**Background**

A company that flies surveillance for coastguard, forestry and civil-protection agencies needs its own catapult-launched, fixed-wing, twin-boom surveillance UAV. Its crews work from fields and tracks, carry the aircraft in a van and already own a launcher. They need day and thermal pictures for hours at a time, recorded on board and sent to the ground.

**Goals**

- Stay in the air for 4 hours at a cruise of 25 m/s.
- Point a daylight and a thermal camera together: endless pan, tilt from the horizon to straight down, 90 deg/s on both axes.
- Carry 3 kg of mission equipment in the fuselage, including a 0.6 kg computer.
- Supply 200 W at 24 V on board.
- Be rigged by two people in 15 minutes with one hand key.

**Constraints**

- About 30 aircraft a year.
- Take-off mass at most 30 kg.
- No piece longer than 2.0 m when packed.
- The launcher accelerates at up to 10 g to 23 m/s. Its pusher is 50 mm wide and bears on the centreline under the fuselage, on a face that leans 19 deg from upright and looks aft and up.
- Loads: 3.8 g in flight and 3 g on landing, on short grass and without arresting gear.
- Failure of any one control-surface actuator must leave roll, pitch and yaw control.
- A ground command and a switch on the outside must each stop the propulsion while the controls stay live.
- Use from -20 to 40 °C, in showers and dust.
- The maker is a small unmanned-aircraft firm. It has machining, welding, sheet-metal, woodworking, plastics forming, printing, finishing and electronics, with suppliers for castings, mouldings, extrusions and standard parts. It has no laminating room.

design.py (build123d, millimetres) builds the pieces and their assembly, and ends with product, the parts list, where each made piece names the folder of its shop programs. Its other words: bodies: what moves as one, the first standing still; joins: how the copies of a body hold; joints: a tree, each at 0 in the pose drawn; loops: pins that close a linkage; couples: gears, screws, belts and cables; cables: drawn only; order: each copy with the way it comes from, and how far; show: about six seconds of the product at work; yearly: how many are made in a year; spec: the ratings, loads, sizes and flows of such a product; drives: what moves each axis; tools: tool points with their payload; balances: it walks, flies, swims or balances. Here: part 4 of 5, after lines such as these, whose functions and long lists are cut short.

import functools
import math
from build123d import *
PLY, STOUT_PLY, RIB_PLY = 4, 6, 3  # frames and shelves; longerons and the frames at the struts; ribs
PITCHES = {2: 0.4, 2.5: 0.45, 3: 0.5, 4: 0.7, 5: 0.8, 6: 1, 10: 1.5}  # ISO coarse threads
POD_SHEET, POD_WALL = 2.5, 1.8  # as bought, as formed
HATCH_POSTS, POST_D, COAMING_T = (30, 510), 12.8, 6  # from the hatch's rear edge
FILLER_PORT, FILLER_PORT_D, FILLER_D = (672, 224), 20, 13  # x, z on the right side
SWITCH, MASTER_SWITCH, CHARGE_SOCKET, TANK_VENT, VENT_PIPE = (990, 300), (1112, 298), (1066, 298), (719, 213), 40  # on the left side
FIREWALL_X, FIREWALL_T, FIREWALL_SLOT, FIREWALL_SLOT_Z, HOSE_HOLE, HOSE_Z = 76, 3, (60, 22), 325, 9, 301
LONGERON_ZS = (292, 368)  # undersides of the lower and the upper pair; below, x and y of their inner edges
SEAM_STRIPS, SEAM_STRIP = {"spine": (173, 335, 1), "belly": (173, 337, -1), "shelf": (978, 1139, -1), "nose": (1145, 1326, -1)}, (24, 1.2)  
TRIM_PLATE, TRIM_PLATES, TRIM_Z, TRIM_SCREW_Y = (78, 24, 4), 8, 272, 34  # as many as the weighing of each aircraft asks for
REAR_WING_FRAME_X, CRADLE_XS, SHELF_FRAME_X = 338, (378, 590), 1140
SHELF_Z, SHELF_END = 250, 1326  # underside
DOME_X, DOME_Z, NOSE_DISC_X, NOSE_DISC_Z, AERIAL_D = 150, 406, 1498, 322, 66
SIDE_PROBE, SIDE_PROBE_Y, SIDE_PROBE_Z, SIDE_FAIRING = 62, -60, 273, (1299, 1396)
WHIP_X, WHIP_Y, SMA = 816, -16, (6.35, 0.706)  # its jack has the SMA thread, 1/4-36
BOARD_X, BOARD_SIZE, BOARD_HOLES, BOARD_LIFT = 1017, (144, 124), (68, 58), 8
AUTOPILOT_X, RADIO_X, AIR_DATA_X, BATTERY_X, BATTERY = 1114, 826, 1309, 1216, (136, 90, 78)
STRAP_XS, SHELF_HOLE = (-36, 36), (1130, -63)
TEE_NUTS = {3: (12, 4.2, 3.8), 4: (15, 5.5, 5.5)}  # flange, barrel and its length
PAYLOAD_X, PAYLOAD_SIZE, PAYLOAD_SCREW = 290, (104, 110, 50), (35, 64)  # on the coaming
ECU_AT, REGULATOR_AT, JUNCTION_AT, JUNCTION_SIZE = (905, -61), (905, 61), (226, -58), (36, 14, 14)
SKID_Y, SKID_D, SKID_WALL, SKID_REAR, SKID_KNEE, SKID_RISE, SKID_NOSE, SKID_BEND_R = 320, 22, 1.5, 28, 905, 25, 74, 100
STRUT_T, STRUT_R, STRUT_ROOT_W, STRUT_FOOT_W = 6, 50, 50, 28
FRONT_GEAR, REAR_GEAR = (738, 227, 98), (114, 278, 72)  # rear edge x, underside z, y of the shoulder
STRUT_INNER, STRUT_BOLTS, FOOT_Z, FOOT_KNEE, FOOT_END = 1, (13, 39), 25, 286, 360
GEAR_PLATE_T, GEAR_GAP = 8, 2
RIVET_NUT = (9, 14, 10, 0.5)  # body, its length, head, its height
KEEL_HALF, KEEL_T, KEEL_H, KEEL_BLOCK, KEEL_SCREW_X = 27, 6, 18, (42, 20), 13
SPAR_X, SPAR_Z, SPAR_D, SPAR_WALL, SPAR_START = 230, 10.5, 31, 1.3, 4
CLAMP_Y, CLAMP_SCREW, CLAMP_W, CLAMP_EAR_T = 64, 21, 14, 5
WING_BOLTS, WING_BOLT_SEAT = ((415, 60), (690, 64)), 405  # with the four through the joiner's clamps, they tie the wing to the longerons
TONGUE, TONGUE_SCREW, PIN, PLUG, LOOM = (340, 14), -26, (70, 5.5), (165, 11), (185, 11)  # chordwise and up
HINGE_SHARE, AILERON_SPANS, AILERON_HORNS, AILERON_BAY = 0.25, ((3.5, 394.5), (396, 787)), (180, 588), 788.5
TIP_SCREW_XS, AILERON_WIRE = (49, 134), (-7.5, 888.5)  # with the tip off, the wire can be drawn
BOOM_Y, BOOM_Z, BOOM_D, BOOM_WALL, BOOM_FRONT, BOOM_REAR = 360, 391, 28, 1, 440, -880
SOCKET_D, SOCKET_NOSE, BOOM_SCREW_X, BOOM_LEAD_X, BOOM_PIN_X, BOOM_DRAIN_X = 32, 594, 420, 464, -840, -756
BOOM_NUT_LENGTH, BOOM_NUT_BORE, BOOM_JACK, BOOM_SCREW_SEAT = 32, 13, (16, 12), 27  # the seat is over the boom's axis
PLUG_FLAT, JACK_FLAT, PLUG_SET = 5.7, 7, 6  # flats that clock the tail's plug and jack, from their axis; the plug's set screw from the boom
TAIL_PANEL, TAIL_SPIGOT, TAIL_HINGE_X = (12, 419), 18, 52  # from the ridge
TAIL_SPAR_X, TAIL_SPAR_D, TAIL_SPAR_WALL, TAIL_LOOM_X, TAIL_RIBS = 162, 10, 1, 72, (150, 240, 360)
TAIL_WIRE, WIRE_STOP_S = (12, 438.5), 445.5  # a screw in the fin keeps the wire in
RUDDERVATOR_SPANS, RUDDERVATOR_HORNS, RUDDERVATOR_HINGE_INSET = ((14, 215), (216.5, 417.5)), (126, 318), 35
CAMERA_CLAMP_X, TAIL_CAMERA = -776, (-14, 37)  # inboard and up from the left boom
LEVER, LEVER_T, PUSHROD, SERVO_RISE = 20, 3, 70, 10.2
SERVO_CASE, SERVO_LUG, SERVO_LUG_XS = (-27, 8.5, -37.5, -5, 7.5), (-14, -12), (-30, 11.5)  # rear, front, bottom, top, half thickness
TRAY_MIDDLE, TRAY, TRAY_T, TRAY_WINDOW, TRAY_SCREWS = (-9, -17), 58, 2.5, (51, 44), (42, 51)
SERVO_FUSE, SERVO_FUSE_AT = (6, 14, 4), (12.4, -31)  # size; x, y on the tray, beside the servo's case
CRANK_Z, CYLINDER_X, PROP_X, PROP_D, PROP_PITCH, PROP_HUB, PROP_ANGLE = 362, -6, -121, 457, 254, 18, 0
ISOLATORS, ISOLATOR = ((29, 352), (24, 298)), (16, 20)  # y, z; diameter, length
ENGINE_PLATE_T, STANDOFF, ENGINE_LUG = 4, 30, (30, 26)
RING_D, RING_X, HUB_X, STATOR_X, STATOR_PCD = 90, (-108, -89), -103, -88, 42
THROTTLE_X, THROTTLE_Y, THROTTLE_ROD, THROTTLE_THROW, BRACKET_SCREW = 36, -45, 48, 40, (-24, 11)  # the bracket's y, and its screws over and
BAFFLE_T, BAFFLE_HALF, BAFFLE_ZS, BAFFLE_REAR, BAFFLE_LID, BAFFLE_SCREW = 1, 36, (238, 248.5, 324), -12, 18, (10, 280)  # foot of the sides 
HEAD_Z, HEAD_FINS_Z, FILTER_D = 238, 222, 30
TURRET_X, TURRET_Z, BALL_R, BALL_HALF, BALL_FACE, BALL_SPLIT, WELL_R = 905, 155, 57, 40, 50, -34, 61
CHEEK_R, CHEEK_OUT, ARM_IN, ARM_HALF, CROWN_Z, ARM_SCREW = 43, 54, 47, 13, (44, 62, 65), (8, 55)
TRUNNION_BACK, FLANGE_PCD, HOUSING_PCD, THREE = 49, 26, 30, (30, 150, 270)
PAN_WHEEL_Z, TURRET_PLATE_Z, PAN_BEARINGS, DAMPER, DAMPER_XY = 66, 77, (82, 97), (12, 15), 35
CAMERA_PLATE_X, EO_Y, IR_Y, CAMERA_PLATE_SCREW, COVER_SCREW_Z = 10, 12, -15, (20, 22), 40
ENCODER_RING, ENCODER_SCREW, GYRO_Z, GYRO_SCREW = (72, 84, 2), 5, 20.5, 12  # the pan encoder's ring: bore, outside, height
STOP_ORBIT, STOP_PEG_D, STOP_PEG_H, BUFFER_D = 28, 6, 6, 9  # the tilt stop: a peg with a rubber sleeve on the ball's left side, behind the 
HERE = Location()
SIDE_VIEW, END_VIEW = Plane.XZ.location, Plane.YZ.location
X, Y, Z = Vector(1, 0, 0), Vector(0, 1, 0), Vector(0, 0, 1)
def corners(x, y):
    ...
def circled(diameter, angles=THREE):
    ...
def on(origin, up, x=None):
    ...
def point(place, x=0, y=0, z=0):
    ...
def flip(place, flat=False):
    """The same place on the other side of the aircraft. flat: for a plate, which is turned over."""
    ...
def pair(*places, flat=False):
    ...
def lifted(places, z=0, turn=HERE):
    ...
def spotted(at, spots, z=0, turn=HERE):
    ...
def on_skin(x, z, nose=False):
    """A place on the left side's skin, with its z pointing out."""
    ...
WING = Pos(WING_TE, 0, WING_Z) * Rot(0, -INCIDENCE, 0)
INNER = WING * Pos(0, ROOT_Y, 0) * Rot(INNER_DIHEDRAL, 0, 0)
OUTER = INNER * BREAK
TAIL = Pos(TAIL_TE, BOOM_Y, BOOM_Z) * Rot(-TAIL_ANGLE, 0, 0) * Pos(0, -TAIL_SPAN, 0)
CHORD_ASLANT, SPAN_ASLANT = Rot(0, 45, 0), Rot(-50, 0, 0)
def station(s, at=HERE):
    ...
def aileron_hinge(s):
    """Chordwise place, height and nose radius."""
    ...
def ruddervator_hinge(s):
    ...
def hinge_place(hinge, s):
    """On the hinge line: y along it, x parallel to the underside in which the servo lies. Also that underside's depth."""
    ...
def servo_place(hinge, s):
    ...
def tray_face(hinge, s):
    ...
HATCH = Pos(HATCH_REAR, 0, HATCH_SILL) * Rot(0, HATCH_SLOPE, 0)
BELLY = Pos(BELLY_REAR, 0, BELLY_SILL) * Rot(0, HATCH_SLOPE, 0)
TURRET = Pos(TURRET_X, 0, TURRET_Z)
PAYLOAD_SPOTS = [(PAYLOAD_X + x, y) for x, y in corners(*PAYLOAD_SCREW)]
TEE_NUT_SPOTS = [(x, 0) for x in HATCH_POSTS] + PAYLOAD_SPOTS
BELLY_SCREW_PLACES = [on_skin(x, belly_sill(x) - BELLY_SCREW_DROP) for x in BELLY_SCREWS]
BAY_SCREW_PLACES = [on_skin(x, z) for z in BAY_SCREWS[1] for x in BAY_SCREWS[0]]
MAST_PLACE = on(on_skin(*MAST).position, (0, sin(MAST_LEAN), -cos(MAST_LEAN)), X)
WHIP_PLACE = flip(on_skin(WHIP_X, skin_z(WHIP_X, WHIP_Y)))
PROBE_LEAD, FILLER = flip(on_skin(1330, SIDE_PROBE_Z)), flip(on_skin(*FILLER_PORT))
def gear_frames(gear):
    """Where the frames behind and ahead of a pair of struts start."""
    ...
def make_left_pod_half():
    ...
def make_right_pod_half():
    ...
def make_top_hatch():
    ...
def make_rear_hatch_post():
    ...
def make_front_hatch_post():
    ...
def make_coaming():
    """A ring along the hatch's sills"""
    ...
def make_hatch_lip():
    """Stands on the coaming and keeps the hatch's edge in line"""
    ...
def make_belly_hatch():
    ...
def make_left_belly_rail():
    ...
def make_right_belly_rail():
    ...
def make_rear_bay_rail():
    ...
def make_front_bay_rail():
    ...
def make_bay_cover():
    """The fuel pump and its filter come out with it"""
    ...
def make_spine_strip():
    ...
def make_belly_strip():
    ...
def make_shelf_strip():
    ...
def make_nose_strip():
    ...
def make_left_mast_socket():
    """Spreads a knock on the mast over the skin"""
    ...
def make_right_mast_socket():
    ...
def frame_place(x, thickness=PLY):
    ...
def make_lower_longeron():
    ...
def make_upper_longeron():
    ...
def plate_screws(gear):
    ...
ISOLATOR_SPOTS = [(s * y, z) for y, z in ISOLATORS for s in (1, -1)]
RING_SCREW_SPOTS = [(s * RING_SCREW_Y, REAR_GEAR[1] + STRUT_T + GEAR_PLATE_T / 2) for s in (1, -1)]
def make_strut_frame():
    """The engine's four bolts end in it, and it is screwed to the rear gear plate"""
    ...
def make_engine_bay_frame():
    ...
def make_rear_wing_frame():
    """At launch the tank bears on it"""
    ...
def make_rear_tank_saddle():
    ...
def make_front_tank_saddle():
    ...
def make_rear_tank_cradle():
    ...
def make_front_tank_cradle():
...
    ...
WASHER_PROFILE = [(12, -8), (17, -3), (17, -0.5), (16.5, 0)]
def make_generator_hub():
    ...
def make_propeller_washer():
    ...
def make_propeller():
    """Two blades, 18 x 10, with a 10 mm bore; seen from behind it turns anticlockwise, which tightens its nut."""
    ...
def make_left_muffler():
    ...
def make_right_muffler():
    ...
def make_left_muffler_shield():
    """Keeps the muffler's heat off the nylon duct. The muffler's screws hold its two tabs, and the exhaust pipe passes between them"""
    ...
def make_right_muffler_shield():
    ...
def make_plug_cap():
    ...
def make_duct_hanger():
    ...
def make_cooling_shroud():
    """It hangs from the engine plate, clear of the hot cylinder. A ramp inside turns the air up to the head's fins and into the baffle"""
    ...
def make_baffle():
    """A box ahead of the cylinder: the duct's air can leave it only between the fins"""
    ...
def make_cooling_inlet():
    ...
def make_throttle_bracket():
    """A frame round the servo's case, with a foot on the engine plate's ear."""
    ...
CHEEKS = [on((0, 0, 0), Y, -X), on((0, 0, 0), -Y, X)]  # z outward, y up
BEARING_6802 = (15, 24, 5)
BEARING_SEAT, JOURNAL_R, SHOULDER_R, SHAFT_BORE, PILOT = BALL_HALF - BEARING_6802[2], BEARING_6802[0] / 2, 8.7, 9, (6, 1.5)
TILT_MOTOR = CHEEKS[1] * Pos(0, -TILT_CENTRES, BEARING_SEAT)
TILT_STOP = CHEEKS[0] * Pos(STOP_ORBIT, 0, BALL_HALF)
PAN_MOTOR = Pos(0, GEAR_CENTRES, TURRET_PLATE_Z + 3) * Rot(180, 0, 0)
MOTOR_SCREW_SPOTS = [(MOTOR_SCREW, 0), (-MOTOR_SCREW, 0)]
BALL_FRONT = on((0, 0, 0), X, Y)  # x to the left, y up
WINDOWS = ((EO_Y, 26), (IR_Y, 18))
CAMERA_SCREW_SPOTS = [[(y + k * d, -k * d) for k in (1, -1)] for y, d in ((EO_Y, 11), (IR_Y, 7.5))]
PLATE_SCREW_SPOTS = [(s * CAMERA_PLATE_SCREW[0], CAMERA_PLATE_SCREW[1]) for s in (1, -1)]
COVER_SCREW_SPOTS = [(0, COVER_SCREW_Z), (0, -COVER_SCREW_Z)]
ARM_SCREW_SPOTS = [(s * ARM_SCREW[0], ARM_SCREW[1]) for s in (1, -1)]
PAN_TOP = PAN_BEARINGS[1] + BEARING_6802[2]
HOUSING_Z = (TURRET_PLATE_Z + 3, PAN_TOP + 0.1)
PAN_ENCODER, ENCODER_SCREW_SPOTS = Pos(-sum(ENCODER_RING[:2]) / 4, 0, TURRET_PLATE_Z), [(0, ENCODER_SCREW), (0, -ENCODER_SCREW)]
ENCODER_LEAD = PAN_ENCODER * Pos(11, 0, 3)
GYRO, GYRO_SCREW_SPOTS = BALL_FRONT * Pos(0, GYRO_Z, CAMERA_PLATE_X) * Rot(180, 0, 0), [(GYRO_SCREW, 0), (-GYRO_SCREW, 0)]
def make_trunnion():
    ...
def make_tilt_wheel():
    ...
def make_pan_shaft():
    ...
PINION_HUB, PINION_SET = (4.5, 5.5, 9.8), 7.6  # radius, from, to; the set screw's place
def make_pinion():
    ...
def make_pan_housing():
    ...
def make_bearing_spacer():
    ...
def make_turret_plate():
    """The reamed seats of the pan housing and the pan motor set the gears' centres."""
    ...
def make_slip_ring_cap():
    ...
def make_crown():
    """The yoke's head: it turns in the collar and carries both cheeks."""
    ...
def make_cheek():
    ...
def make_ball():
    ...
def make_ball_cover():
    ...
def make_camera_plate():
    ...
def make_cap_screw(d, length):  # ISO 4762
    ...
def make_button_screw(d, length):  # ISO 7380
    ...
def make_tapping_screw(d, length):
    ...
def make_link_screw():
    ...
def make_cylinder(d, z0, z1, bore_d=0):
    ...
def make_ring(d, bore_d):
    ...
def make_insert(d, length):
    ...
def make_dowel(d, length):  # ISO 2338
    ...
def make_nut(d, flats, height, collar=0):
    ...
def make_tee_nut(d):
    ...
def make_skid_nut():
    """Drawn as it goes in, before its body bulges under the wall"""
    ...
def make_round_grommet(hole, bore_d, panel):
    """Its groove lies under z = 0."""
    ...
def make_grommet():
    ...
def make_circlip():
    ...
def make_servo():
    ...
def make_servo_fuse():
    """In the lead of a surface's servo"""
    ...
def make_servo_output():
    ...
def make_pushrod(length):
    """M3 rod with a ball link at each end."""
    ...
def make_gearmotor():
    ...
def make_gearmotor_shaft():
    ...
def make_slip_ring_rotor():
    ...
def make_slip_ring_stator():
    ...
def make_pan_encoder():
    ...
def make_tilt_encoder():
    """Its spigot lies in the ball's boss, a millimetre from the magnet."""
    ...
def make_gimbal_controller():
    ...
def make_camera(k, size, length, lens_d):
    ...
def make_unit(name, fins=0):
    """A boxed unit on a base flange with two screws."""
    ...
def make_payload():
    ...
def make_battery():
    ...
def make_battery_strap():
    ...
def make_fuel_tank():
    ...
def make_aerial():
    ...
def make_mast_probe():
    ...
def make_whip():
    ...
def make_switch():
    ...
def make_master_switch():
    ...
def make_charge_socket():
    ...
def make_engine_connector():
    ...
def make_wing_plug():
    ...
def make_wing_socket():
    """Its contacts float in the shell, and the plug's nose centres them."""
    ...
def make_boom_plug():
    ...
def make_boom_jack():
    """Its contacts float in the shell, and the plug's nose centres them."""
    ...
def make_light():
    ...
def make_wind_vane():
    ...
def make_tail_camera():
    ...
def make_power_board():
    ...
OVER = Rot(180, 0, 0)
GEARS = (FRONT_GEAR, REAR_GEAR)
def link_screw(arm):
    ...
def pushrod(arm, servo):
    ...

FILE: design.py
def servo_screws(servo):
    return [servo * on((x, SERVO_LUG[1], 0), Y) for x in SERVO_LUG_XS]


# The left side's surfaces: two ailerons, two ruddervators. The right side's follow in each list, then the throttle
SURFACES = [(OUTER, aileron_hinge, s) for s in AILERON_HORNS] + [(TAIL, ruddervator_hinge, s) for s in RUDDERVATOR_HORNS]
HINGES = [panel * hinge_place(hinge, s)[0] for panel, hinge, s in SURFACES]
SERVOS = [panel * servo_place(hinge, s) for panel, hinge, s in SURFACES]
TRAYS = [panel * tray_face(hinge, s) for panel, hinge, s in SURFACES]
UNIT_FEET, JUNCTION = feet(*SHELF_UNITS), Pos(*JUNCTION_AT, LONGERON_ZS[0] + STOUT_PLY)
WING_BOLT_SPOTS = CLAMP_SPOTS + PAD_SPOTS
TONGUE_TOPS = pair(INNER * Pos(TONGUE[0], TONGUE_SCREW, TONGUE[1] + TONGUE_SIZE[1] / 2))
FEET = pair(*[foot_place(g) for g in GEARS])
ENGINE_FACE, TURRET_CHEEKS, TURRET_FRONT = END_VIEW * Pos(0, 0, ENGINE_PLATE_X), [TURRET * c for c in CHEEKS], TURRET * BALL_FRONT
LUG_SPOTS = [(y, CRANK_Z + z) for y, z in corners(*ENGINE_LUG)]
MOTORS = [TURRET * PAN_MOTOR, TURRET * TILT_MOTOR]
BEARINGS = [TURRET * Pos(0, 0, z) for z in PAN_BEARINGS] + lifted(TURRET_CHEEKS, BEARING_SEAT)
PROPELLER, BATTERY_PLACE, PAYLOAD = CRANK * Pos(0, 0, PROP_X), Pos(BATTERY_X, 0, SHELF_Z + PLY), HATCH * Pos(PAYLOAD_X, 0, 0)

AT = {
    "Strap": spotted(BATTERY_PLACE, [(x, 0) for x in STRAP_XS]),
    "Battery stop": [BATTERY_PLACE * Rot(0, 0, a) * Pos(BATTERY[0] / 2, 0, COAMING_T / 2) for a in (0, 180)],
    "Unit screw": UNIT_FEET,
    "Pump insert": lifted(feet("pump"), -2),
    "Pump screw": feet("pump"),
    "Panel nut": [on_skin(*MASTER_SWITCH), on_skin(*CHARGE_SOCKET)],
    **{f"{name} longeron": pair(Pos(0, 0, z + STOUT_PLY / 2), flat=True) for name, z in zip(("Lower", "Upper"), LONGERON_ZS)},
    "Longeron screw": spotted(HERE, plate_screws(REAR_GEAR), LONGERON_ZS[0] + STOUT_PLY),
    "Tongue washer": spotted(HERE, plate_screws(FRONT_GEAR), SHELF_Z + PLY),
    "Tongue screw": spotted(HERE, plate_screws(FRONT_GEAR), SHELF_Z + PLY + 1),
    "Ring screw": spotted(END_VIEW, RING_SCREW_SPOTS, gear_frames(REAR_GEAR)[0], OVER),
    "Trim insert": spotted(TRIM_SEAT, TRIM_SPOTS),
    "Trim plate": [TRIM_SEAT * Pos(0, 0, TRIM_PLATE[2] * (k + 0.5)) for k in range(TRIM_PLATES)],
    "Trim screw": spotted(TRIM_SEAT, TRIM_SPOTS, TRIM_PLATE[2] * TRIM_PLATES),
    "Shelf nut": lifted(UNIT_FEET, -2 - PLY) + lifted(board_feet(), -BOARD_LIFT - PLY),
    "Board spacer": board_feet(),
    "Board screw": lifted(board_feet(), 1.6),
    "Tee nut": spotted(HATCH, TEE_NUT_SPOTS, -COAMING_T),
    "Hatch lip": pair(HATCH * Pos(0, 0, PLY / 2), flat=True),
    "Payload screw": spotted(HATCH, PAYLOAD_SPOTS, 4),
    "Satellite aerial": [Pos(DOME_X + 4, 0, DOME_Z), Pos(NOSE_DISC_X, 0, NOSE_DISC_Z)],
    "Hatch screw": spotted(HATCH, [(x, 0) for x in HATCH_POSTS], 4),
    "Belly insert": lifted(pair(*BELLY_SCREW_PLACES), -2.1),
    "Belly screw": pair(*BELLY_SCREW_PLACES),
    "Bay insert": lifted(BAY_SCREW_PLACES, -2.1),
    "Bay screw": BAY_SCREW_PLACES,
    "Nose insert": lifted(pair(NOSE_SCREW_PLACE), -2.1),
    "Nose screw": lifted(pair(NOSE_SCREW_PLACE), -0.3),
    "Mast probe": pair(MAST_PLACE),
    "Strut screw": [gear_middle(g) * Pos(0, s * STRUT_BOLTS[1], 0) * OVER for g in GEARS for s in (1, -1)],
    "Keel block screw": [gear_middle(g) * Pos(0, s * STRUT_BOLTS[0], -4) * OVER for g in GEARS for s in (1, -1)],
    "Keel block": KEEL_BLOCKS,

    "Keel rail": pair(Pos(0, KEEL_HALF + KEEL_T / 2, 0) * SIDE_VIEW, flat=True),
    "Keel spacer": [on(p, Y) for p in KEEL_SCREW_SPOTS[-2:]],
    "Keel screw": pair(*[on(p + Y * (KEEL_HALF + KEEL_T), Y) for p in KEEL_SCREW_SPOTS]),
    "Skid": pair(SKID),
    "Skid plug": pair(*SKID_ENDS),
    "Skid nut": lifted(FEET, SKID_D / 2),
    "Skid saddle": lifted(FEET, 0, END_VIEW),
    "Foot screw": lifted(FEET, FOOT_Z + STRUT_T - SKID_D / 2),
    "Joiner clamp": [Pos(JOINER_AXIS + Y * s * CLAMP_Y) * SIDE_VIEW for s in (1, -1)],
    "Longeron nut": spotted(HERE, WING_BOLT_SPOTS, LONGERON_ZS[1]),
    "Centre washer": spotted(HERE, WING_BOLT_SPOTS, WING_BOLT_SEAT),
    "Centre screw": spotted(HERE, WING_BOLT_SPOTS, WING_BOLT_SEAT + 0.8),
    "Wing socket": pair(INNER * Pos(PLUG[0], 0, PLUG[1]), flat=True),
    "Wing plug": pair(INNER * Pos(PLUG[0], 0, PLUG[1]), flat=True),
    "Incidence pin": pair(INNER * on((PIN[0], -17, PIN[1]), Y)),
    "Wing insert": TONGUE_TOPS,
    "Wing washer": lifted(TONGUE_TOPS, 12),
    "Wing screw": lifted(TONGUE_TOPS, 13),
    "Inner spar": pair(INNER * Pos(SPAR_X, SPAR_START, SPAR_Z), flat=True),
    "End rib": pair(station(END_RIB, OUTER), flat=True),
    "Rear spar": pair(OUTER * REAR_SPAR, flat=True),
    "Aileron hinge": pair(*[OUTER * hinge_place(aileron_hinge, s)[0] for s in AILERON_KNUCKLES]),
    "Aileron wire": pair(OUTER * hinge_place(aileron_hinge, 0)[0] * Pos(0, AILERON_WIRE[0], 0), flat=True),
    "Tip screw": lifted(pair(*[OUTER * p for p in TIP_SCREWS]), 0.07),
    "Servo frame": pair(*TRAYS[:2]),
    "Left servo tray": SERVOS,
    "Right servo tray": [flip(p) for p in SERVOS],
    "Servo fuse": pair(*[p * Pos(*SERVO_FUSE_AT, TRAY_T - SERVO_RISE) for p in SERVOS]),
    "Tray screw": pair(*[p for tray in TRAYS for p in spotted(tray, TRAY_SCREW_SPOTS, 0, OVER)]),
    "Servo": [*pair(*SERVOS, flat=True), THROTTLE_CASE],
    "Servo arm": [*SERVOS, *(flip(p) * Rot(0, 0, 180) for p in SERVOS), THROTTLE_SERVO],
    "Servo screw": pair(*[p for servo in SERVOS for p in servo_screws(servo)]) + servo_screws(THROTTLE_CASE),
    "Horn": pair(*lifted(HINGES, 0, SIDE_VIEW), flat=True),
    "Pushrod": pair(*map(pushrod, HINGES, SERVOS)),
    "Horn screw": pair(*map(link_screw, HINGES)) + [link_screw(THROTTLE)],
    "Arm screw": pair(*map(link_screw, SERVOS)) + [link_screw(THROTTLE_SERVO)],
    "Wind vane": [OUTER * WINGLET_VANE, TAIL_VANE],
    "Boom": pair(BOOM),
    **{name: pair(BOOM * on((BOOM_FRONT, 0, 0), X, Z)) for name in ("Boom nut", "Boom plug", "Boom jack")},
    "Plug screw": pair(BOOM * Pos(BOOM_FRONT - PLUG_SET, 0, PLUG_FLAT + 6)),
    "Boom screw": lifted(pair(boom_screw_place()), BOOM_SCREW_SEAT),
    "Boom pin": pair(BOOM * on((BOOM_PIN_X, -15, 0), Y)),
    "Tail spar": pair(TAIL * Pos(TAIL_SPAR_X, TAIL_SPAR_SPAN[0], 0), flat=True),
    "Tail wire": pair(TAIL * Pos(TAIL_HINGE_X, TAIL_WIRE[0], 0), flat=True),
    "Wire screw": pair(TAIL * WIRE_STOP),
    "Camera clamp screw": [CAMERA_CLAMP * on((0, CLAMP_EAR[1], CLAMP_EAR[0]), Y)],
    "Camera clamp nut": [CAMERA_CLAMP * on((0, -CLAMP_EAR[1], CLAMP_EAR[0]), -Y)],
    "Tail camera screw": [CAMERA_CLAMP * on((0, 6, TAIL_CAMERA[1] - 3), Y)],
    "Isolator": spotted(ENGINE_FACE, ISOLATOR_SPOTS, ENGINE_PLATE_T),
    "Firewall spacer": spotted(END_VIEW, ISOLATOR_SPOTS, FIREWALL_X + FIREWALL_T),
    "Firewall screw": spotted(END_VIEW, ISOLATOR_SPOTS, gear_frames(REAR_GEAR)[0] + FIREWALL_T),
    "Isolator screw": spotted(ENGINE_FACE, ISOLATOR_SPOTS, 0, OVER),
    "Engine standoff": spotted(ENGINE_FACE, LUG_SPOTS, -STANDOFF / 2),
    "Standoff screw": spotted(ENGINE_FACE, LUG_SPOTS, ENGINE_PLATE_T),
    "Engine screw": spotted(END_VIEW, LUG_SPOTS, ENGINE_BACK - ENGINE_LUG_T, OVER),
    "Bracket insert": spotted(ENGINE_FACE, BRACKET_SCREWS),
    "Bracket screw": spotted(ENGINE_FACE, BRACKET_SCREWS, ENGINE_PLATE_T),
    "Baffle screw": spotted(ENGINE_FACE, BAFFLE_SCREWS, -BAFFLE_T, OVER),
    "Stator screw": lifted(STATOR_SCREWS, STATOR_X + 99),
    "Muffler screw": lifted(PORT_SCREWS, 4 + BAFFLE_T),
    "Hanger screw": [DUCT_HANGER * p for p in HANGER_SCREWS],
    "Shroud screw": lifted(SHROUD_SEATS, SHROUD_BOSS),
    "Damper": spotted(TURRET, corners(DAMPER_XY, DAMPER_XY), HOUSING_Z[0]),
    "Lower damper screw": spotted(TURRET, corners(DAMPER_XY, DAMPER_XY), TURRET_PLATE_Z, OVER),
    "Damper washer": spotted(TURRET, corners(DAMPER_XY, DAMPER_XY), SHELF_Z + PLY - TURRET_Z),
    "Upper damper screw": spotted(TURRET, corners(DAMPER_XY, DAMPER_XY), SHELF_Z + PLY + 0.8 - TURRET_Z),
    "Housing screw": spotted(TURRET, circled(HOUSING_PCD), TURRET_PLATE_Z, OVER),
    "Cap screw": spotted(TURRET, circled(HOUSING_PCD, [a + 60 for a in THREE]), HOUSING_Z[1] + 3),
    "Crown screw": spotted(TURRET, circled(FLANGE_PCD), CROWN_Z[1], OVER),
    "Outer ring": BEARINGS,
    "Inner ring": BEARINGS,
    "Gearmotor": MOTORS,
    "Gearmotor shaft": MOTORS,
    "Pinion": MOTORS,
    "Pinion screw": lifted(MOTORS, PINION_SET, on((4, 0, 0), X)),
    "Motor screw": spotted(MOTORS[0], MOTOR_SCREW_SPOTS, 3) + spotted(MOTORS[1], MOTOR_SCREW_SPOTS, 2.8),
    "Cheek": TURRET_CHEEKS,
    "Cheek screw": [p for cheek in TURRET_CHEEKS for p in spotted(cheek, circled(FLANGE_PCD), CHEEK_OUT - 2.5)],
    "Crown insert": [p for cheek in TURRET_CHEEKS for p in spotted(cheek, ARM_SCREW_SPOTS, ARM_IN)],
    "Yoke screw": [p for cheek in TURRET_CHEEKS for p in spotted(cheek, ARM_SCREW_SPOTS, CHEEK_OUT)],
    "Camera screw": spotted(TURRET_FRONT, CAMERA_SCREW_SPOTS[0] + CAMERA_SCREW_SPOTS[1], CAMERA_PLATE_X, OVER),
    "Camera plate screw": spotted(TURRET_FRONT, PLATE_SCREW_SPOTS, CAMERA_PLATE_X, OVER),
    "Ball cover screw": spotted(TURRET_FRONT, COVER_SCREW_SPOTS, BALL_SPLIT - 1.6, OVER),
    "Encoder screw": spotted(TURRET * PAN_ENCODER, ENCODER_SCREW_SPOTS, 3),
    "Gyro screw": spotted(TURRET * GYRO, GYRO_SCREW_SPOTS, 2),
}

if __name__ == "__main__":
    assembly = Compound(children=[
        HERE * make_left_pod_half(),  # Left pod half-1
        HERE * make_right_pod_half(),  # Right pod half-1
        frame_place(FIREWALL_X, FIREWALL_T) * make_firewall(),  # Firewall-1
        Pos(0, 0, FIREWALL_SLOT_Z) * frame_place(FIREWALL_X, FIREWALL_T) * make_grommet(),  # Grommet-1
        END_VIEW * Pos(0, HOSE_Z, FIREWALL_X + FIREWALL_T) * make_round_grommet(HOSE_HOLE, 5, FIREWALL_T),  # Hose grommet-1
        frame_place(gear_frames(REAR_GEAR)[0], FIREWALL_T) * make_strut_frame(),  # Strut frame-1
        *[p * make_cap_screw(4, 12) for p in AT["Ring screw"]],  # Ring screw
        frame_place(gear_frames(REAR_GEAR)[1], STOUT_PLY) * make_engine_bay_frame(),  # Engine bay frame-1
        frame_place(REAR_WING_FRAME_X) * make_rear_wing_frame(),  # Rear wing frame-1
        frame_place(CRADLE_XS[0]) * make_rear_tank_cradle(),  # Rear tank cradle-1
        frame_place(CRADLE_XS[1]) * make_front_tank_cradle(),  # Front tank cradle-1
        frame_place(gear_frames(FRONT_GEAR)[0], STOUT_PLY) * make_front_wing_frame(),  # Front wing frame-1
        frame_place(gear_frames(FRONT_GEAR)[1], STOUT_PLY) * make_main_frame(),  # Main frame-1
        frame_place(SHELF_FRAME_X) * make_shelf_frame(),  # Shelf frame-1
        Pos(0, 0, SHELF_Z + PLY / 2) * make_shelf(),  # Shelf-1
        Pos(0, 0, SHELF_Z - PACKER_T / 2) * make_packer(),  # Packer-1
        *[p * make_cylinder(10, 0, 1, 5.3) for p in AT["Tongue washer"]],  # Tongue washer
        *[p * make_cap_screw(5, 20) for p in AT["Tongue screw"]],  # Tongue screw
        *[p * make_lower_longeron() for p in AT["Lower longeron"]],  # Lower longeron
        *[p * make_upper_longeron() for p in AT["Upper longeron"]],  # Upper longeron
        *[p * make_button_screw(5, 12) for p in AT["Longeron screw"]],  # Longeron screw
        HERE * make_spine_strip(),  # Spine strip-1
        HERE * make_belly_strip(),  # Belly strip-1
        HERE * make_shelf_strip(),  # Shelf strip-1
        HERE * make_nose_strip(),  # Nose strip-1
        HATCH * Pos(0, 0, -COAMING_T / 2) * make_coaming(),  # Coaming-1
        *[p * make_hatch_lip() for p in AT["Hatch lip"]],  # Hatch lip
        *[p * make_tee_nut(4) for p in AT["Tee nut"]],  # Tee nut
        HATCH * make_top_hatch(),  # Top hatch-1
        HATCH * Pos(HATCH_POSTS[0], 0, 0) * make_rear_hatch_post(),  # Rear hatch post-1
        HATCH * Pos(HATCH_POSTS[1], 0, 0) * make_front_hatch_post(),  # Front hatch post-1
        *[p * make_cap_screw(4, 12) for p in AT["Hatch screw"]],  # Hatch screw
        BELLY * make_belly_hatch(),  # Belly hatch-1
        frame_place(CRADLE_XS[0]) * make_rear_tank_saddle(),  # Rear tank saddle-1
        frame_place(CRADLE_XS[1]) * make_front_tank_saddle(),  # Front tank saddle-1
        HERE * make_left_belly_rail(),  # Left belly rail-1
        HERE * make_right_belly_rail(),  # Right belly rail-1
        *[p * make_insert(3, 5) for p in AT["Belly insert"]],  # Belly insert
        *[p * make_button_screw(3, 8) for p in AT["Belly screw"]],  # Belly screw
        HERE * make_bay_cover(),  # Bay cover-1
        HERE * make_rear_bay_rail(),  # Rear bay rail-1
        HERE * make_front_bay_rail(),  # Front bay rail-1
        *[p * make_insert(3, 5) for p in AT["Bay insert"]],  # Bay insert
        *[p * make_button_screw(3, 8) for p in AT["Bay screw"]],  # Bay screw
        HERE * make_left_mast_socket(),  # Left mast socket-1
        HERE * make_right_mast_socket(),  # Right mast socket-1
        HERE * make_nose_frame(),  # Nose frame-1
        *[p * make_insert(4, 8) for p in AT["Trim insert"]],  # Trim insert
        *[p * make_trim_plate() for p in AT["Trim plate"]],  # Trim plate
        *[p * make_cap_screw(4, 40) for p in AT["Trim screw"]],  # Trim screw
        HERE * make_nose_cap(),  # Nose cap-1
        *[p * make_insert(3, 5) for p in AT["Nose insert"]],  # Nose insert
        *[p * make_button_screw(3, 8) for p in AT["Nose screw"]],  # Nose screw
        HERE * make_dome(),  # Dome-1
        HERE * make_probe_fairing(),  # Probe fairing-1
        TURRET * make_turret_collar(),  # Turret collar-1

        *[p * make_aerial() for p in AT["Satellite aerial"]],  # Satellite aerial
        LIDAR * make_cylinder(16, 0, 20),  # Height sensor-1
        on((SIDE_FAIRING[1], SIDE_PROBE_Y, SIDE_PROBE_Z), X) * make_cylinder(5, -40, SIDE_PROBE, 2),  # Side probe-1
        *[p * make_mast_probe() for p in AT["Mast probe"]],  # Mast probe
        WHIP_PLACE * make_whip(),  # Whip aerial-1
        WHIP_PLACE * Pos(0, 0, -POD_WALL - 0.15) * OVER * make_nut(SMA[0], 8, 2),  # Aerial nut-1
        on_skin(*SWITCH) * make_switch(),  # Kill switch-1
        on_skin(*SWITCH) * make_nut(6, 10, 3),  # Switch nut-1
        on_skin(*MASTER_SWITCH) * make_master_switch(),  # Master switch-1
        on_skin(*CHARGE_SOCKET) * make_charge_socket(),  # Charge socket-1
        *[p * make_nut(12, 18, 6) for p in AT["Panel nut"]],  # Panel nut
        HERE * make_fuel_tank(),  # Fuel tank-1
        FILLER * make_round_grommet(FILLER_PORT_D, FILLER_D - 1, POD_WALL + 1.2),  # Filler boot-1
        on_skin(*TANK_VENT) * make_cylinder(4, -12, VENT_PIPE, 3),  # Vent pipe-1
        JUNCTION * make_engine_connector(),  # Engine connector-1
        *[p * make_insert(3, 5) for p in AT["Pump insert"]],  # Pump insert
        *[p * make_cap_screw(3, 6) for p in AT["Pump screw"]],  # Pump screw
        EQUIPMENT["pump"][0] * make_unit("pump"),  # Fuel pump-1
        EQUIPMENT["ecu"][0] * make_unit("ecu"),  # Engine controller-1
        EQUIPMENT["regulator"][0] * make_unit("regulator", 6),  # Regulator-1
        EQUIPMENT["autopilot"][0] * make_unit("autopilot"),  # Autopilot-1
        EQUIPMENT["radio"][0] * make_unit("radio", 7),  # Radio-1
        EQUIPMENT["air data"][0] * make_unit("air data"),  # Air data unit-1
        *[p * make_cap_screw(3, 6) for p in AT["Unit screw"]],  # Unit screw
        *[p * make_tee_nut(3) for p in AT["Shelf nut"]],  # Shelf nut
        BOARD * make_power_board(),  # Power board-1
        *[p * make_cylinder(6, -BOARD_LIFT, 0, 3.2) for p in AT["Board spacer"]],  # Board spacer
        *[p * make_cap_screw(3, 16) for p in AT["Board screw"]],  # Board screw
        PAYLOAD * make_payload(),  # Mission computer-1
        *[p * make_cap_screw(4, 12) for p in AT["Payload screw"]],  # Payload screw
        BATTERY_PLACE * make_battery(),  # Battery-1
        *[p * make_battery_stop() for p in AT["Battery stop"]],  # Battery stop
        *[p * make_battery_strap() for p in AT["Strap"]],  # Strap

        gear_middle(FRONT_GEAR) * Pos(0, 0, STRUT_T + GEAR_PLATE_T / 2) * make_front_gear_plate(),  # Front gear plate-1
        gear_middle(REAR_GEAR) * Pos(0, 0, STRUT_T + GEAR_PLATE_T / 2) * make_rear_gear_plate(),  # Rear gear plate-1
        Pos(FRONT_GEAR[0], 0, 0) * make_left_front_strut(),  # Left front strut-1
        Pos(FRONT_GEAR[0], 0, 0) * make_right_front_strut(),  # Right front strut-1
        Pos(REAR_GEAR[0], 0, 0) * make_left_rear_strut(),  # Left rear strut-1
        Pos(REAR_GEAR[0], 0, 0) * make_right_rear_strut(),  # Right rear strut-1
        *[p * make_cap_screw(6, 12) for p in AT["Strut screw"]],  # Strut screw
        *[p * make_skid() for p in AT["Skid"]],  # Skid
        *[p * make_skid_nut() for p in AT["Skid nut"]],  # Skid nut
        *[p * make_skid_plug() for p in AT["Skid plug"]],  # Skid plug
        *[p * make_skid_saddle() for p in AT["Skid saddle"]],  # Skid saddle
        *[p * make_button_screw(6, 20) for p in AT["Foot screw"]],  # Foot screw
        *[p * make_keel_block() for p in AT["Keel block"]],  # Keel block
        *[p * make_cap_screw(6, 16) for p in AT["Keel block screw"]],  # Keel block screw
        *[p * make_keel_rail() for p in AT["Keel rail"]],  # Keel rail
        *[p * make_keel_spacer() for p in AT["Keel spacer"]],  # Keel spacer
        LAUNCH * make_launch_plate(),  # Launch plate-1
        *[p * make_button_screw(5, 16) for p in AT["Keel screw"]],  # Keel screw

        WING * CHORD_ASLANT.inverse() * make_centre_section(),  # Centre section-1
        WING * Pos(SPAR_X, 0, SPAR_Z) * make_joiner(),  # Joiner-1
        *[p * make_joiner_clamp() for p in AT["Joiner clamp"]],  # Joiner clamp
        *[p * make_tee_nut(4) for p in AT["Longeron nut"]],  # Longeron nut
        *[p * make_cylinder(9, 0, 0.8, 4.3) for p in AT["Centre washer"]],  # Centre washer
        *[p * make_cap_screw(4, 40) for p in AT["Centre screw"]],  # Centre screw
        *[p * make_wing_socket() for p in AT["Wing socket"]],  # Wing socket
        *[p * make_wing_plug() for p in AT["Wing plug"]],  # Wing plug
        *[p * make_dowel(6, 30) for p in AT["Incidence pin"]],  # Incidence pin
        *[p * make_insert(5, 7) for p in AT["Wing insert"]],  # Wing insert
        *[p * make_cylinder(10, 0, 1, 5.3) for p in AT["Wing washer"]],  # Wing washer
        *[p * make_cap_screw(5, 20) for p in AT["Wing screw"]],  # Wing screw
        INNER * CHORD_ASLANT.inverse() * make_left_root_rib(),  # Left root rib-1
        flip(INNER) * CHORD_ASLANT.inverse() * make_right_root_rib(),  # Right root rib-1
        INNER * make_left_boom_socket(),  # Left boom socket-1
        flip(INNER) * make_right_boom_socket(),  # Right boom socket-1
        INNER * make_left_break_rib(),  # Left break rib-1
        flip(INNER) * make_right_break_rib(),  # Right break rib-1
        *[p * make_inner_spar() for p in AT["Inner spar"]],  # Inner spar
        INNER * make_left_outer_spar(),  # Left outer spar-1
        flip(INNER) * make_right_outer_spar(),  # Right outer spar-1
        INNER * SOLE_PLANE * make_left_root_core(),  # Left root core-1
        INNER * SOLE_PLANE * make_left_middle_core(),  # Left middle core-1
        OUTER * SOLE_PLANE * make_left_outer_core(),  # Left outer core-1
        flip(INNER * SOLE_PLANE) * make_right_root_core(),  # Right root core-1
        flip(INNER * SOLE_PLANE) * make_right_middle_core(),  # Right middle core-1
        flip(OUTER * SOLE_PLANE) * make_right_outer_core(),  # Right outer core-1
        *[p * make_end_rib() for p in AT["End rib"]],  # End rib
        *[p * make_rear_spar() for p in AT["Rear spar"]],  # Rear spar
        INNER * make_left_inner_top_skin(),  # Left inner top skin-1
        INNER * make_left_inner_bottom_skin(),  # Left inner bottom skin-1
        OUTER * make_left_outer_top_skin(),  # Left outer top skin-1
        OUTER * make_left_outer_bottom_skin(),  # Left outer bottom skin-1
        flip(INNER) * make_right_inner_top_skin(),  # Right inner top skin-1
        flip(INNER) * make_right_inner_bottom_skin(),  # Right inner bottom skin-1
        flip(OUTER) * make_right_outer_top_skin(),  # Right outer top skin-1
        flip(OUTER) * make_right_outer_bottom_skin(),  # Right outer bottom skin-1
        OUTER * make_left_wing_tip(),  # Left wing tip-1
        flip(OUTER) * make_right_wing_tip(),  # Right wing tip-1
        *[p * make_tapping_screw(2.2, 6.5) for p in AT["Tip screw"]],  # Tip screw
        OUTER * LIGHT_PLACE * make_light(),  # Red light-1
        flip(OUTER * LIGHT_PLACE) * make_light(),  # Green light-1
        *[p * make_wind_vane() for p in AT["Wind vane"]],  # Wind vane
        OUTER * SPAN_ASLANT.inverse() * make_left_inner_aileron(),  # Left inner aileron-1
        OUTER * SPAN_ASLANT.inverse() * make_left_outer_aileron(),  # Left outer aileron-1
        flip(OUTER * SPAN_ASLANT.inverse()) * make_right_inner_aileron(),  # Right inner aileron-1
        flip(OUTER * SPAN_ASLANT.inverse()) * make_right_outer_aileron(),  # Right outer aileron-1
        *[p * make_aileron_hinge() for p in AT["Aileron hinge"]],  # Aileron hinge
        *[p * make_aileron_wire() for p in AT["Aileron wire"]],  # Aileron wire

        *[p * make_servo_frame() for p in AT["Servo frame"]],  # Servo frame
        *[p * make_left_servo_tray() for p in AT["Left servo tray"]],  # Left servo tray
        *[p * make_right_servo_tray() for p in AT["Right servo tray"]],  # Right servo tray
        *[p * make_servo_fuse() for p in AT["Servo fuse"]],  # Servo fuse
        *[p * make_tapping_screw(2.2, 9.5) for p in AT["Tray screw"]],  # Tray screw
        *[p * make_servo() for p in AT["Servo"]],  # Servo
        *[p * make_servo_output() for p in AT["Servo arm"]],  # Servo arm
        *[p * make_tapping_screw(2.2, 9.5) for p in AT["Servo screw"]],  # Servo screw

        *[p * make_horn() for p in AT["Horn"]],  # Horn
        *[p * make_pushrod(PUSHROD) for p in AT["Pushrod"]],  # Pushrod
        *[p * make_link_screw() for p in AT["Horn screw"]],  # Horn screw
        *[p * make_link_screw() for p in AT["Arm screw"]],  # Arm screw

        *[p * make_boom() for p in AT["Boom"]],  # Boom
        *[p * make_boom_nut() for p in AT["Boom nut"]],  # Boom nut
        *[p * make_boom_plug() for p in AT["Boom plug"]],  # Boom plug
        *[p * make_cylinder(3, -6, 0) for p in AT["Plug screw"]],  # Plug screw
        *[p * make_boom_jack() for p in AT["Boom jack"]],  # Boom jack
        *[p * make_cap_screw(5, 20) for p in AT["Boom screw"]],  # Boom screw
        *[p * make_dowel(3, 30) for p in AT["Boom pin"]],  # Boom pin
        FIN * make_left_fin(),  # Left fin-1
        flip(FIN) * make_right_fin(),  # Right fin-1
        RIDGE * make_tail_ridge(),  # Tail ridge-1
        TAIL * SPAN_ASLANT.inverse() * make_left_tail_panel(),  # Left tail panel-1
        flip(TAIL * SPAN_ASLANT.inverse()) * make_right_tail_panel(),  # Right tail panel-1
        *[p * make_tail_spar() for p in AT["Tail spar"]],  # Tail spar
        *[p * make_tail_wire() for p in AT["Tail wire"]],  # Tail wire
        *[p * make_tapping_screw(2.9, 6.5) for p in AT["Wire screw"]],  # Wire screw
        TAIL * make_left_upper_ruddervator(),  # Left upper ruddervator-1
        TAIL * make_left_lower_ruddervator(),  # Left lower ruddervator-1
        flip(TAIL) * make_right_upper_ruddervator(),  # Right upper ruddervator-1
        flip(TAIL) * make_right_lower_ruddervator(),  # Right lower ruddervator-1
        CAMERA_CLAMP * make_camera_clamp(),  # Camera clamp-1
        *[p * make_cap_screw(4, 20) for p in AT["Camera clamp screw"]],  # Camera clamp screw
        *[p * make_nut(4, 7, 3.2, 5) for p in AT["Camera clamp nut"]],  # Camera clamp nut
        CAMERA_CLAMP * Pos(0, *TAIL_CAMERA) * make_tail_camera(),  # Tail camera-1
        *[p * make_cap_screw(3, 16) for p in AT["Tail camera screw"]],  # Tail camera screw

        *[p * make_isolator(*ISOLATOR, 5) for p in AT["Isolator"]],  # Isolator
        *[p * make_cylinder(10, 0, 30, 5.3) for p in AT["Firewall spacer"]],  # Firewall spacer
        *[p * make_cap_screw(5, 40) for p in AT["Firewall screw"]],  # Firewall screw
        *[p * make_cap_screw(5, 8) for p in AT["Isolator screw"]],  # Isolator screw
        frame_place(ENGINE_PLATE_X, ENGINE_PLATE_T) * make_engine_plate(),  # Engine plate-1
        *[p * make_engine_standoff() for p in AT["Engine standoff"]],  # Engine standoff
        *[p * make_cap_screw(5, 12) for p in AT["Standoff screw"]],  # Standoff screw
        *[p * make_cap_screw(5, 16) for p in AT["Engine screw"]],  # Engine screw
        HERE * make_engine(),  # Engine-1
        CRANK * make_crankshaft(),  # Crankshaft-1
        THROTTLE * make_throttle_lever(),  # Throttle lever-1
        CRANK * make_air_filter(),  # Air filter-1
        HALL * make_engine_fitting(18),  # Speed sensor-1
        TIMING * make_engine_fitting(22),  # Timing sensor-1
        INJECTOR * make_engine_fitting(30),  # Fuel union-1
        Pos(CYLINDER_X, 0, HEAD_Z) * make_plug_cap(),  # Plug cap-1
        HERE * make_baffle(),  # Baffle-1
        *[p * make_cap_screw(3, 5) for p in AT["Baffle screw"]],  # Baffle screw
        THROTTLE_CASE * make_throttle_bracket(),  # Throttle bracket-1
        *[p * make_insert(3, 5) for p in AT["Bracket insert"]],  # Bracket insert
        *[p * make_cap_screw(3, 8) for p in AT["Bracket screw"]],  # Bracket screw
        pushrod(THROTTLE, THROTTLE_SERVO) * make_pushrod(THROTTLE_ROD),  # Throttle rod-1
        HERE * make_left_muffler(),  # Left muffler-1
        HERE * make_right_muffler(),  # Right muffler-1
        HERE * make_left_muffler_shield(),  # Left muffler shield-1
        HERE * make_right_muffler_shield(),  # Right muffler shield-1
        *[p * make_cap_screw(4, 12) for p in AT["Muffler screw"]],  # Muffler screw
        DUCT_HANGER * make_duct_hanger(),  # Duct hanger-1
        *[p * make_cap_screw(4, 16) for p in AT["Hanger screw"]],  # Hanger screw
        HERE * make_cooling_shroud(),  # Cooling shroud-1
        HERE * make_cooling_inlet(),  # Cooling inlet-1
        *[p * make_cap_screw(4, 16) for p in AT["Shroud screw"]],  # Shroud screw
        CRANK * make_generator_stator(),  # Generator stator-1
        *[p * make_cap_screw(3, 16) for p in AT["Stator screw"]],  # Stator screw
        CRANK * make_generator_rotor(),  # Generator rotor-1
        CRANK * make_generator_hub(),  # Generator hub-1
        PROPELLER * Rot(0, 0, PROP_ANGLE) * make_propeller(),  # Propeller-1
        PROPELLER * Pos(0, 0, -PROP_HUB / 2) * make_propeller_washer(),  # Propeller washer-1
        PROPELLER * Pos(0, 0, WASHER_PROFILE[0][1] - PROP_HUB / 2) * OVER * make_nut(10, 16, 8.4, 11.4),  # Propeller nut-1

        *[p * make_isolator(*DAMPER, 4) for p in AT["Damper"]],  # Damper
        *[p * make_cap_screw(4, 6) for p in AT["Lower damper screw"]],  # Lower damper screw
        *[p * make_cylinder(9, 0, 0.8, 4.3) for p in AT["Damper washer"]],  # Damper washer
        *[p * make_cap_screw(4, 8) for p in AT["Upper damper screw"]],  # Upper damper screw
        TURRET * Pos(0, 0, TURRET_PLATE_Z + 1.5) * make_turret_plate(),  # Turret plate-1
        TURRET * make_pan_housing(),  # Pan housing-1
        *[p * make_cap_screw(2.5, 8) for p in AT["Housing screw"]],  # Housing screw
        *[p * make_ring(BEARING_6802[1], 18.3) for p in AT["Outer ring"]],  # Outer ring
        *[p * make_ring(17.9, BEARING_6802[0]) for p in AT["Inner ring"]],  # Inner ring
        TURRET * make_bearing_spacer(),  # Bearing spacer-1
        TURRET * Pos(0, 0, PAN_WHEEL_Z) * make_pan_shaft(),  # Pan shaft-1
        TURRET * Pos(0, 0, PAN_TOP + 0.05) * make_circlip(),  # Circlip-1
        TURRET * make_slip_ring_rotor(),  # Slip ring rotor-1
        TURRET * make_slip_ring_stator(),  # Slip ring stator-1
        TURRET * make_slip_ring_cap(),  # Slip ring cap-1
        *[p * make_cap_screw(2.5, 8) for p in AT["Cap screw"]],  # Cap screw
        *[p * make_gearmotor() for p in AT["Gearmotor"]],  # Gearmotor
        *[p * make_gearmotor_shaft() for p in AT["Gearmotor shaft"]],  # Gearmotor shaft
        *[p * make_cap_screw(2, 6) for p in AT["Motor screw"]],  # Motor screw
        *[p * make_pinion() for p in AT["Pinion"]],  # Pinion
        *[p * make_cylinder(2, -3, 0) for p in AT["Pinion screw"]],  # Pinion screw
        TURRET * make_crown(),  # Crown-1
        *[p * make_cap_screw(2.5, 8) for p in AT["Crown screw"]],  # Crown screw
        *[p * make_insert(3, 5) for p in AT["Crown insert"]],  # Crown insert
        *[p * make_cheek() for p in AT["Cheek"]],  # Cheek
        *[p * make_button_screw(3, 12) for p in AT["Yoke screw"]],  # Yoke screw
        TURRET_CHEEKS[0] * Pos(0, 0, TRUNNION_BACK) * Rot(0, 180, 0) * make_trunnion(),  # Trunnion-1
        TURRET_CHEEKS[0] * make_cylinder(SHAFT_BORE - 0.1, BEARING_SEAT - 1, TRUNNION_BACK + PILOT[1], 7.5),  # Cable bush-1
        TURRET_CHEEKS[1] * Pos(0, 0, TRUNNION_BACK) * Rot(0, 180, 0) * make_tilt_wheel(),  # Tilt wheel-1
        *[p * make_cap_screw(2.5, 6) for p in AT["Cheek screw"]],  # Cheek screw
        TURRET * Pos(0, 0, CROWN_Z[2]) * make_cylinder(ENCODER_RING[1], 0, ENCODER_RING[2], ENCODER_RING[0]),  # Encoder ring-1
        TURRET * PAN_ENCODER * make_pan_encoder(),  # Pan encoder-1
        *[p * make_cap_screw(2, 6) for p in AT["Encoder screw"]],  # Encoder screw
        TURRET_CHEEKS[1] * make_cylinder(SHAFT_BORE - 0.1, BEARING_SEAT, BEARING_SEAT + 3),  # Encoder magnet-1
        TURRET * ENCODER_LEAD * make_round_grommet(6, 3, 3),  # Encoder grommet-1
        TURRET_CHEEKS[1] * make_tilt_encoder(),  # Tilt encoder-1
        TURRET * GYRO * make_gimbal_controller(),  # Gimbal controller-1
        *[p * make_cap_screw(2, 4) for p in AT["Gyro screw"]],  # Gyro screw
        TURRET * make_ball(),  # Ball-1
        TURRET * TILT_STOP * make_cylinder(BUFFER_D, 0, STOP_PEG_H, STOP_PEG_D),  # Tilt buffer-1
        TURRET * make_ball_cover(),  # Ball cover-1
        *[p * make_tapping_screw(2.2, 6.5) for p in AT["Ball cover screw"]],  # Ball cover screw
        TURRET_FRONT * Pos(0, 0, CAMERA_PLATE_X + 1) * make_camera_plate(),  # Camera plate-1
        *[p * make_tapping_screw(2.2, 6.5) for p in AT["Camera plate screw"]],  # Camera plate screw
        TURRET_FRONT * make_camera(0, 28, 20, 21),  # Daylight camera-1
        TURRET_FRONT * make_camera(1, 21, 22, 14),  # Thermal camera-1
        *[p * make_cap_screw(2, 6) for p in AT["Camera screw"]],  # Camera screw
        TURRET_FRONT * Pos(EO_Y, 0, BALL_FACE) * make_cylinder(WINDOWS[0][1], -1.5, 0),  # Daylight window-1
        TURRET_FRONT * Pos(IR_Y, 0, BALL_FACE) * make_cylinder(WINDOWS[1][1], -1.5, 0),  # Thermal window-1
    ])


# ======================================================================== The product

GREY, DARK, BLACK, ANODISED = "#8f9a9e paint", "#4c4f52 paint", "black plastic", "#1e1e20 anodised aluminium"
SIDES = ("Left", "Right")
SKINS = [f"{panel} {face} skin" for panel in ("inner", "outer") for face in ("top", "bottom")]
STRIPS = [f"{name.title()} strip" for name in SEAM_STRIPS]
FLAPS = [f"{side} {name}" for side in SIDES for name in ("inner aileron", "outer aileron", "upper ruddervator", "lower ruddervator")]


def xyz(v):
    return [round(c, 4) for c in Vector(v)]


def both(*names):
    return [f"{side} {name}" for name in names for side in SIDES]


def made(material, finish, *names):
    return {name: {"folder": name.lower().replace(" ", "_"), "material": material, "finish": finish} for name in names}


def standard(size, *names, **more):
    return {name: {"bought": size, **more} for name in names}


def unit(name, material, finish, grams, *threads, **more):
    return {"bought": name, "material": material, "finish": finish, "grams": grams, **({"threads": list(threads)} if threads else {}), **more}


def thread(d, place, depth, male=False, pitch=None):
    return {"male": male, "d": d, "pitch": pitch or PITCHES[d], "from": xyz(place.position), "to": xyz(point(place, 0, 0, -depth))}


def bobbin(d, length, size, grams):
    return unit(f"rubber bobbin mount {d} x {length}, M{size} female at both ends", "rubber NBR", "black rubber", grams,
                thread(size, OVER, size), thread(size, Pos(0, 0, length), size))


ENGINE = "two-stroke petrol engine 35 cc, 2 kW at 7500 rpm, with fuel injection and throttle"
SERVO = "digital wing servo 15 mm, 7.4 V, 2.4 N m and 2.5 A stalled, steel gears, with 20 mm arm"
GEARMOTOR = "DC gear motor 17 mm, 12 V 2 W, zero-backlash spur gearhead 64:1, with encoder and driver"
GENERATOR = "frameless permanent-magnet generator 90 mm, 200 W, three-phase"
SLIP_RING = "capsule slip ring 12.5 mm, 12 ways, 2 A"
WING_CONNECTOR = "keyed float-mount blind-mate connector, 15 ways, 7.5 A"
BOOM_CONNECTOR = "round keyed float-mount blind-mate connector 16 mm with flats, 9 ways, 5 A"
ALU, HARD_ALU = "aluminium 6061-T6", "aluminium 7075-T6"
LEVER_THREAD = thread(2.5, link_screw(HERE), LEVER_T)

PIECES = {
    **made("ASA", GREY, *both("pod half", *SKINS), "Top hatch", "Belly hatch"),
    **made("ASA", "#8f9a9e plastic", *STRIPS),
    **made("plywood", "plywood", "Engine bay frame", "Rear wing frame", "Rear tank cradle", "Front tank cradle", "Front wing frame", "Main frame", "Shelf frame",
           "Rear tank saddle", "Front tank saddle", "Shelf", "Packer", "Lower longeron", "Upper longeron", "Coaming", "Hatch lip", "Battery stop", "End rib", "Rear spar"),
    **made("foam", "#c8d8e8 plastic", *both("root core", "middle core", "outer core")),
    **made("PA12", GREY, *both("root rib", "boom socket", "break rib", "wing tip", "servo tray", "fin", "tail panel"), *FLAPS, "Centre section", "Tail ridge",
           "Rear hatch post", "Front hatch post", "Bay cover", "Cooling shroud", "Cooling inlet"),
    **made("PA12", DARK, "Nose cap", "Dome", "Turret collar", "Crown", "Cheek", "Ball", "Ball cover"),
    **made("PA12", BLACK, *both("belly rail", "mast socket"), "Rear bay rail", "Front bay rail", "Nose frame", "Probe fairing",
           "Aileron hinge", "Servo frame", "Camera clamp", "Throttle bracket", "Slip ring cap"),
    **made(ALU, GREY, "Skid", "Boom", "Skid saddle"),
    **made(HARD_ALU, GREY, *both("front strut", "rear strut")),
    **made(ALU, "aluminium", "Firewall", "Strut frame", "Engine plate", "Engine standoff", "Front gear plate", "Rear gear plate", "Keel rail", "Keel block", "Keel spacer", "Launch plate",
           "Joiner clamp", "Boom nut", "Tail spar", "Duct hanger", "Turret plate", "Pan housing", "Bearing spacer", "Camera plate"),
    **made(HARD_ALU, "aluminium", "Joiner", "Inner spar", *both("outer spar"), "Pan shaft", "Tilt wheel", "Trunnion"),
    **made(HARD_ALU, ANODISED, "Horn", "Generator hub", "Propeller washer"),
    **made("aluminium 5052-H32", "aluminium", "Baffle", *both("muffler shield")),
    **made("mild steel S235", "zinc steel", "Trim plate"),
    **made("brass C360", "brass", "Pinion"),
    **made("stainless steel 304", "stainless steel", "Aileron wire", "Tail wire"),
    **made("FR4", "green", "Power board"),

    # Screws in plain metal threads are set with thread lock; those through ASA or ABS have a dry patch, which doesn't craze them
    **standard("ISO4762 M2x4", "Gyro screw"),
    **standard("ISO4762 M2x6", "Motor screw", "Camera screw", "Encoder screw"),
    **standard("ISO4762 M2.5x6", "Cheek screw"),
    **standard("ISO4762 M2.5x8", "Housing screw", "Cap screw", "Crown screw"),
    **standard("ISO4762 M3x5", "Baffle screw"),
    **standard("ISO4762 M3x6", "Unit screw", "Pump screw"),
    **standard("ISO4762 M3x8", "Bracket screw"),
    **standard("ISO4762 M3x16", "Stator screw", "Tail camera screw", "Board screw"),
    **standard("ISO4762 M4x6", "Lower damper screw"),
    **standard("ISO4762 M4x8", "Upper damper screw"),
    **standard("ISO4762 M4x12", "Hatch screw", "Payload screw", "Muffler screw", "Ring screw"),
    **standard("ISO4762 M4x16", "Hanger screw", "Shroud screw"),
    **standard("ISO4762 M4x20", "Camera clamp screw"),
    **standard("ISO4762 M4x40", "Centre screw", "Trim screw"),
    **standard("ISO4762 M5x8", "Isolator screw"),
    **standard("ISO4762 M5x12", "Standoff screw"),
    **standard("ISO4762 M5x16", "Engine screw"),
    **standard("ISO4762 M5x20", "Wing screw", "Boom screw", "Tongue screw"),
    **standard("ISO4762 M5x40", "Firewall screw"),
    **standard("ISO4762 M6x12", "Strut screw"),
    **standard("ISO4762 M6x16", "Keel block screw"),
    **standard("ISO7380 M3x8", "Belly screw", "Bay screw", "Nose screw", finish="stainless steel"),
    **standard("ISO7380 M3x12", "Yoke screw"),
    **standard("ISO7380 M5x12", "Longeron screw"),
    **standard("ISO7380 M5x16", "Keel screw"),
    **standard("ISO7380 M6x20", "Foot screw"),
    **standard("TAPPING 2.2x6.5", "Tip screw", "Ball cover screw", "Camera plate screw"),
    **standard("TAPPING 2.2x9.5", "Tray screw", "Servo screw"),
    **standard("TAPPING 2.9x6.5", "Wire screw"),
    **standard("ISO4026 M2x3", "Pinion screw"),
    **standard("ISO4026 M3x6", "Plug screw"),
    **standard("ISO10511 M4", "Camera clamp nut"),
    **standard("ISO7040 M10", "Propeller nut"),
    **standard("ISO4035 M6x0.75", "Switch nut"),
    **standard("ISO4035 M12x1", "Panel nut"),
    **standard("ISO7089 M4", "Damper washer", "Centre washer"),
    **standard("ISO7089 M5", "Wing washer", "Tongue washer"),
    **standard("INSERT M3x5", "Belly insert", "Bay insert", "Nose insert", "Crown insert", "Pump insert", "Bracket insert"),
    **standard("INSERT M4x8", "Trim insert"),
    **standard("INSERT M5x7", "Wing insert"),
    **standard("ISO2338 6x30", "Incidence pin"),
    **standard("ISO2338 3x30", "Boom pin"),
    **standard("BEARING 6802", "Outer ring", "Inner ring"),

    "Engine": unit(ENGINE, "aluminium A380", "aluminium", 980, *(thread(4, p, 9) for p in PORT_SCREWS), *(thread(3, p, 9) for p in STATOR_SCREWS), *(thread(6, p, 9) for p in (HALL, TIMING, INJECTOR))),
    "Crankshaft": unit(ENGINE, "steel", "steel", 80, thread(10, Pos(0, 0, -132), 26, male=True)),
    "Throttle lever": unit(ENGINE, "steel", "steel", 12, LEVER_THREAD),
    "Air filter": unit("foam air filter with rubber neck for a 22 mm intake", "rubber NBR", "black rubber", 14),
    "Speed sensor": unit("Hall speed sensor M6", "brass", "brass", 12, thread(6, HERE, 7, male=True)),
    "Timing sensor": unit("Hall crank timing sensor M6", "aluminium", "#2450b4 anodised aluminium", 12, thread(6, HERE, 7, male=True)),
    "Fuel union": unit("fuel injector with hose union, M6", "aluminium", "aluminium", 18, thread(6, HERE, 7, male=True)),
    "Plug cap": unit("spark plug cap with ignition coil, 12 V", "silicone", "black rubber", 85),
    "Left muffler": unit("canister muffler for 35 cc, left", "aluminium", "aluminium", 85),
    "Right muffler": unit("canister muffler for 35 cc, right", "aluminium", "aluminium", 85),
    "Generator stator": unit(GENERATOR, "steel", "copper", 230),
    "Generator rotor": unit(GENERATOR, "steel", "#c8281e anodised aluminium", 150),
    "Propeller": unit("carbon pusher propeller 18 x 10, 10 mm bore", "PA6-GF30", BLACK, 85),
    "Isolator": bobbin(*ISOLATOR, 5, 12),
    "Damper": bobbin(*DAMPER, 4, 5),
    "Fuel tank": unit("petrol tank 5.4 l with filler valve, vent valve, clunk and self-sealing hose coupling", "HDPE", "white plastic", 380),
    "Fuel pump": unit("fuel pump with filter, 12 V 6 W, 3 bar", "aluminium", "aluminium", 110),
    "Filler boot": unit("grommet for a 20 mm hole, 12 mm bore", "rubber NBR", "black rubber", 2),
    "Hose grommet": unit("grommet for a 9 mm hole, 5 mm bore", "rubber NBR", "black rubber", 0.5),
    "Encoder grommet": unit("grommet for a 6 mm hole, 3 mm bore", "rubber NBR", "black rubber", 0.2),
    "Vent pipe": unit("vent pipe 4 x 0.5", "stainless steel", "stainless steel", 2),
    "Engine connector": unit("sealed keyed in-line connector, 16 ways, 5 A", "PBT-GF30", BLACK, 12),
    "Engine controller": unit("engine controller 12 V 8 W, for injector, coil, pump and two crank sensors, with a 7.4 V 3 A servo output", "aluminium", ANODISED, 90),
    "Regulator": unit("generator rectifier and charge regulator 25 V 200 W", "aluminium", ANODISED, 120),
    "Autopilot": unit("autopilot 5 V 5 W with two inertial units, barometer, satellite receiver and 12 servo outputs", "aluminium", ANODISED, 190),
    "Radio": unit("data and video radio 24 V 15 W, with serial and Ethernet ports", "aluminium", ANODISED, 160),
    "Air data unit": unit("air data unit 5 V 0.5 W, three pitot ports", "ABS", BLACK, 30),
    "Battery": unit("lithium-ion battery 6S 22.2 V 18 Ah with protection, fuse and thermistor", "ABS", "#24467c plastic", 1800),
    "Strap": unit("hook-and-loop strap 20 mm", "webbing", "black fabric", 6, flexible=True),
    "Board spacer": unit("nylon spacer 6 x 3.2 x 8", "PA6", "white plastic", 0.2),
    "Firewall spacer": unit("aluminium spacer 10 x 5.3 x 30", "aluminium", "aluminium", 4.6),
    "Skid nut": unit("knurled rivet nut M6 with small head", "steel", "zinc steel", 3.5, thread(6, Pos(0, 0, -6), RIVET_NUT[1] - 6)),
    **{name: unit(f"tee nut M{d}", "steel", "zinc steel", grams, thread(d, Pos(0, 0, TEE_NUTS[d][2]), TEE_NUTS[d][2] + 1)) for name, d, grams in (("Tee nut", 4, 2), ("Longeron nut", 4, 2), ("Shelf nut", 3, 1))},
    "Grommet": unit("oval grommet 60 x 22 for a 3 mm panel", "rubber NBR", "black rubber", 2.5),
    "Skid plug": unit("ribbed end plug for tube 22 x 1.5", "rubber EPDM", "#8f9a9e rubber", 3),
    "Kill switch": unit("sealed toggle switch 28 V 5 A, M6 x 0.75 bush", "steel", "chrome", 6, thread(6, Pos(0, 0, 5), 7, male=True, pitch=0.75)),
    **{name: unit(what, "steel", "chrome", grams, thread(12, Pos(0, 0, 7), 9, male=True, pitch=1))
       for name, what, grams in (("Master switch", "sealed locking toggle switch 28 V 20 A, M12 x 1 bush", 24), ("Charge socket", "capped keyed power socket 28 V 12 A, M12 x 1 bush", 14))},
    "Satellite aerial": unit("satellite navigation aerial 66 mm, 5 V", "ASA", "#5a5f62 plastic", 45),
    "Mission computer": unit("mission computer 24 V 40 W with video encoder and recorder: three video inputs, Ethernet, serial ports, fused 12 V gimbal and 5 V sensor outputs", "aluminium", ANODISED, 600),
    "Whip aerial": unit("whip aerial with knuckle, on an SMA bulkhead jack", "brass", BLACK, 22, thread(SMA[0], HERE, 8, male=True, pitch=SMA[1])),
    "Aerial nut": unit("SMA jam nut 1/4-36", "brass", "brass", 0.5, thread(SMA[0], Pos(0, 0, 2), 2, pitch=SMA[1])),
    "Height sensor": unit("laser height sensor 16 mm, 5 V 0.6 W", "ABS", BLACK, 10),
    "Side probe": unit("pitot tube 5 mm", "stainless steel", "stainless steel", 9),
    "Mast probe": unit("pitot-static probe on a mast", "stainless steel", "blackened steel", 20),
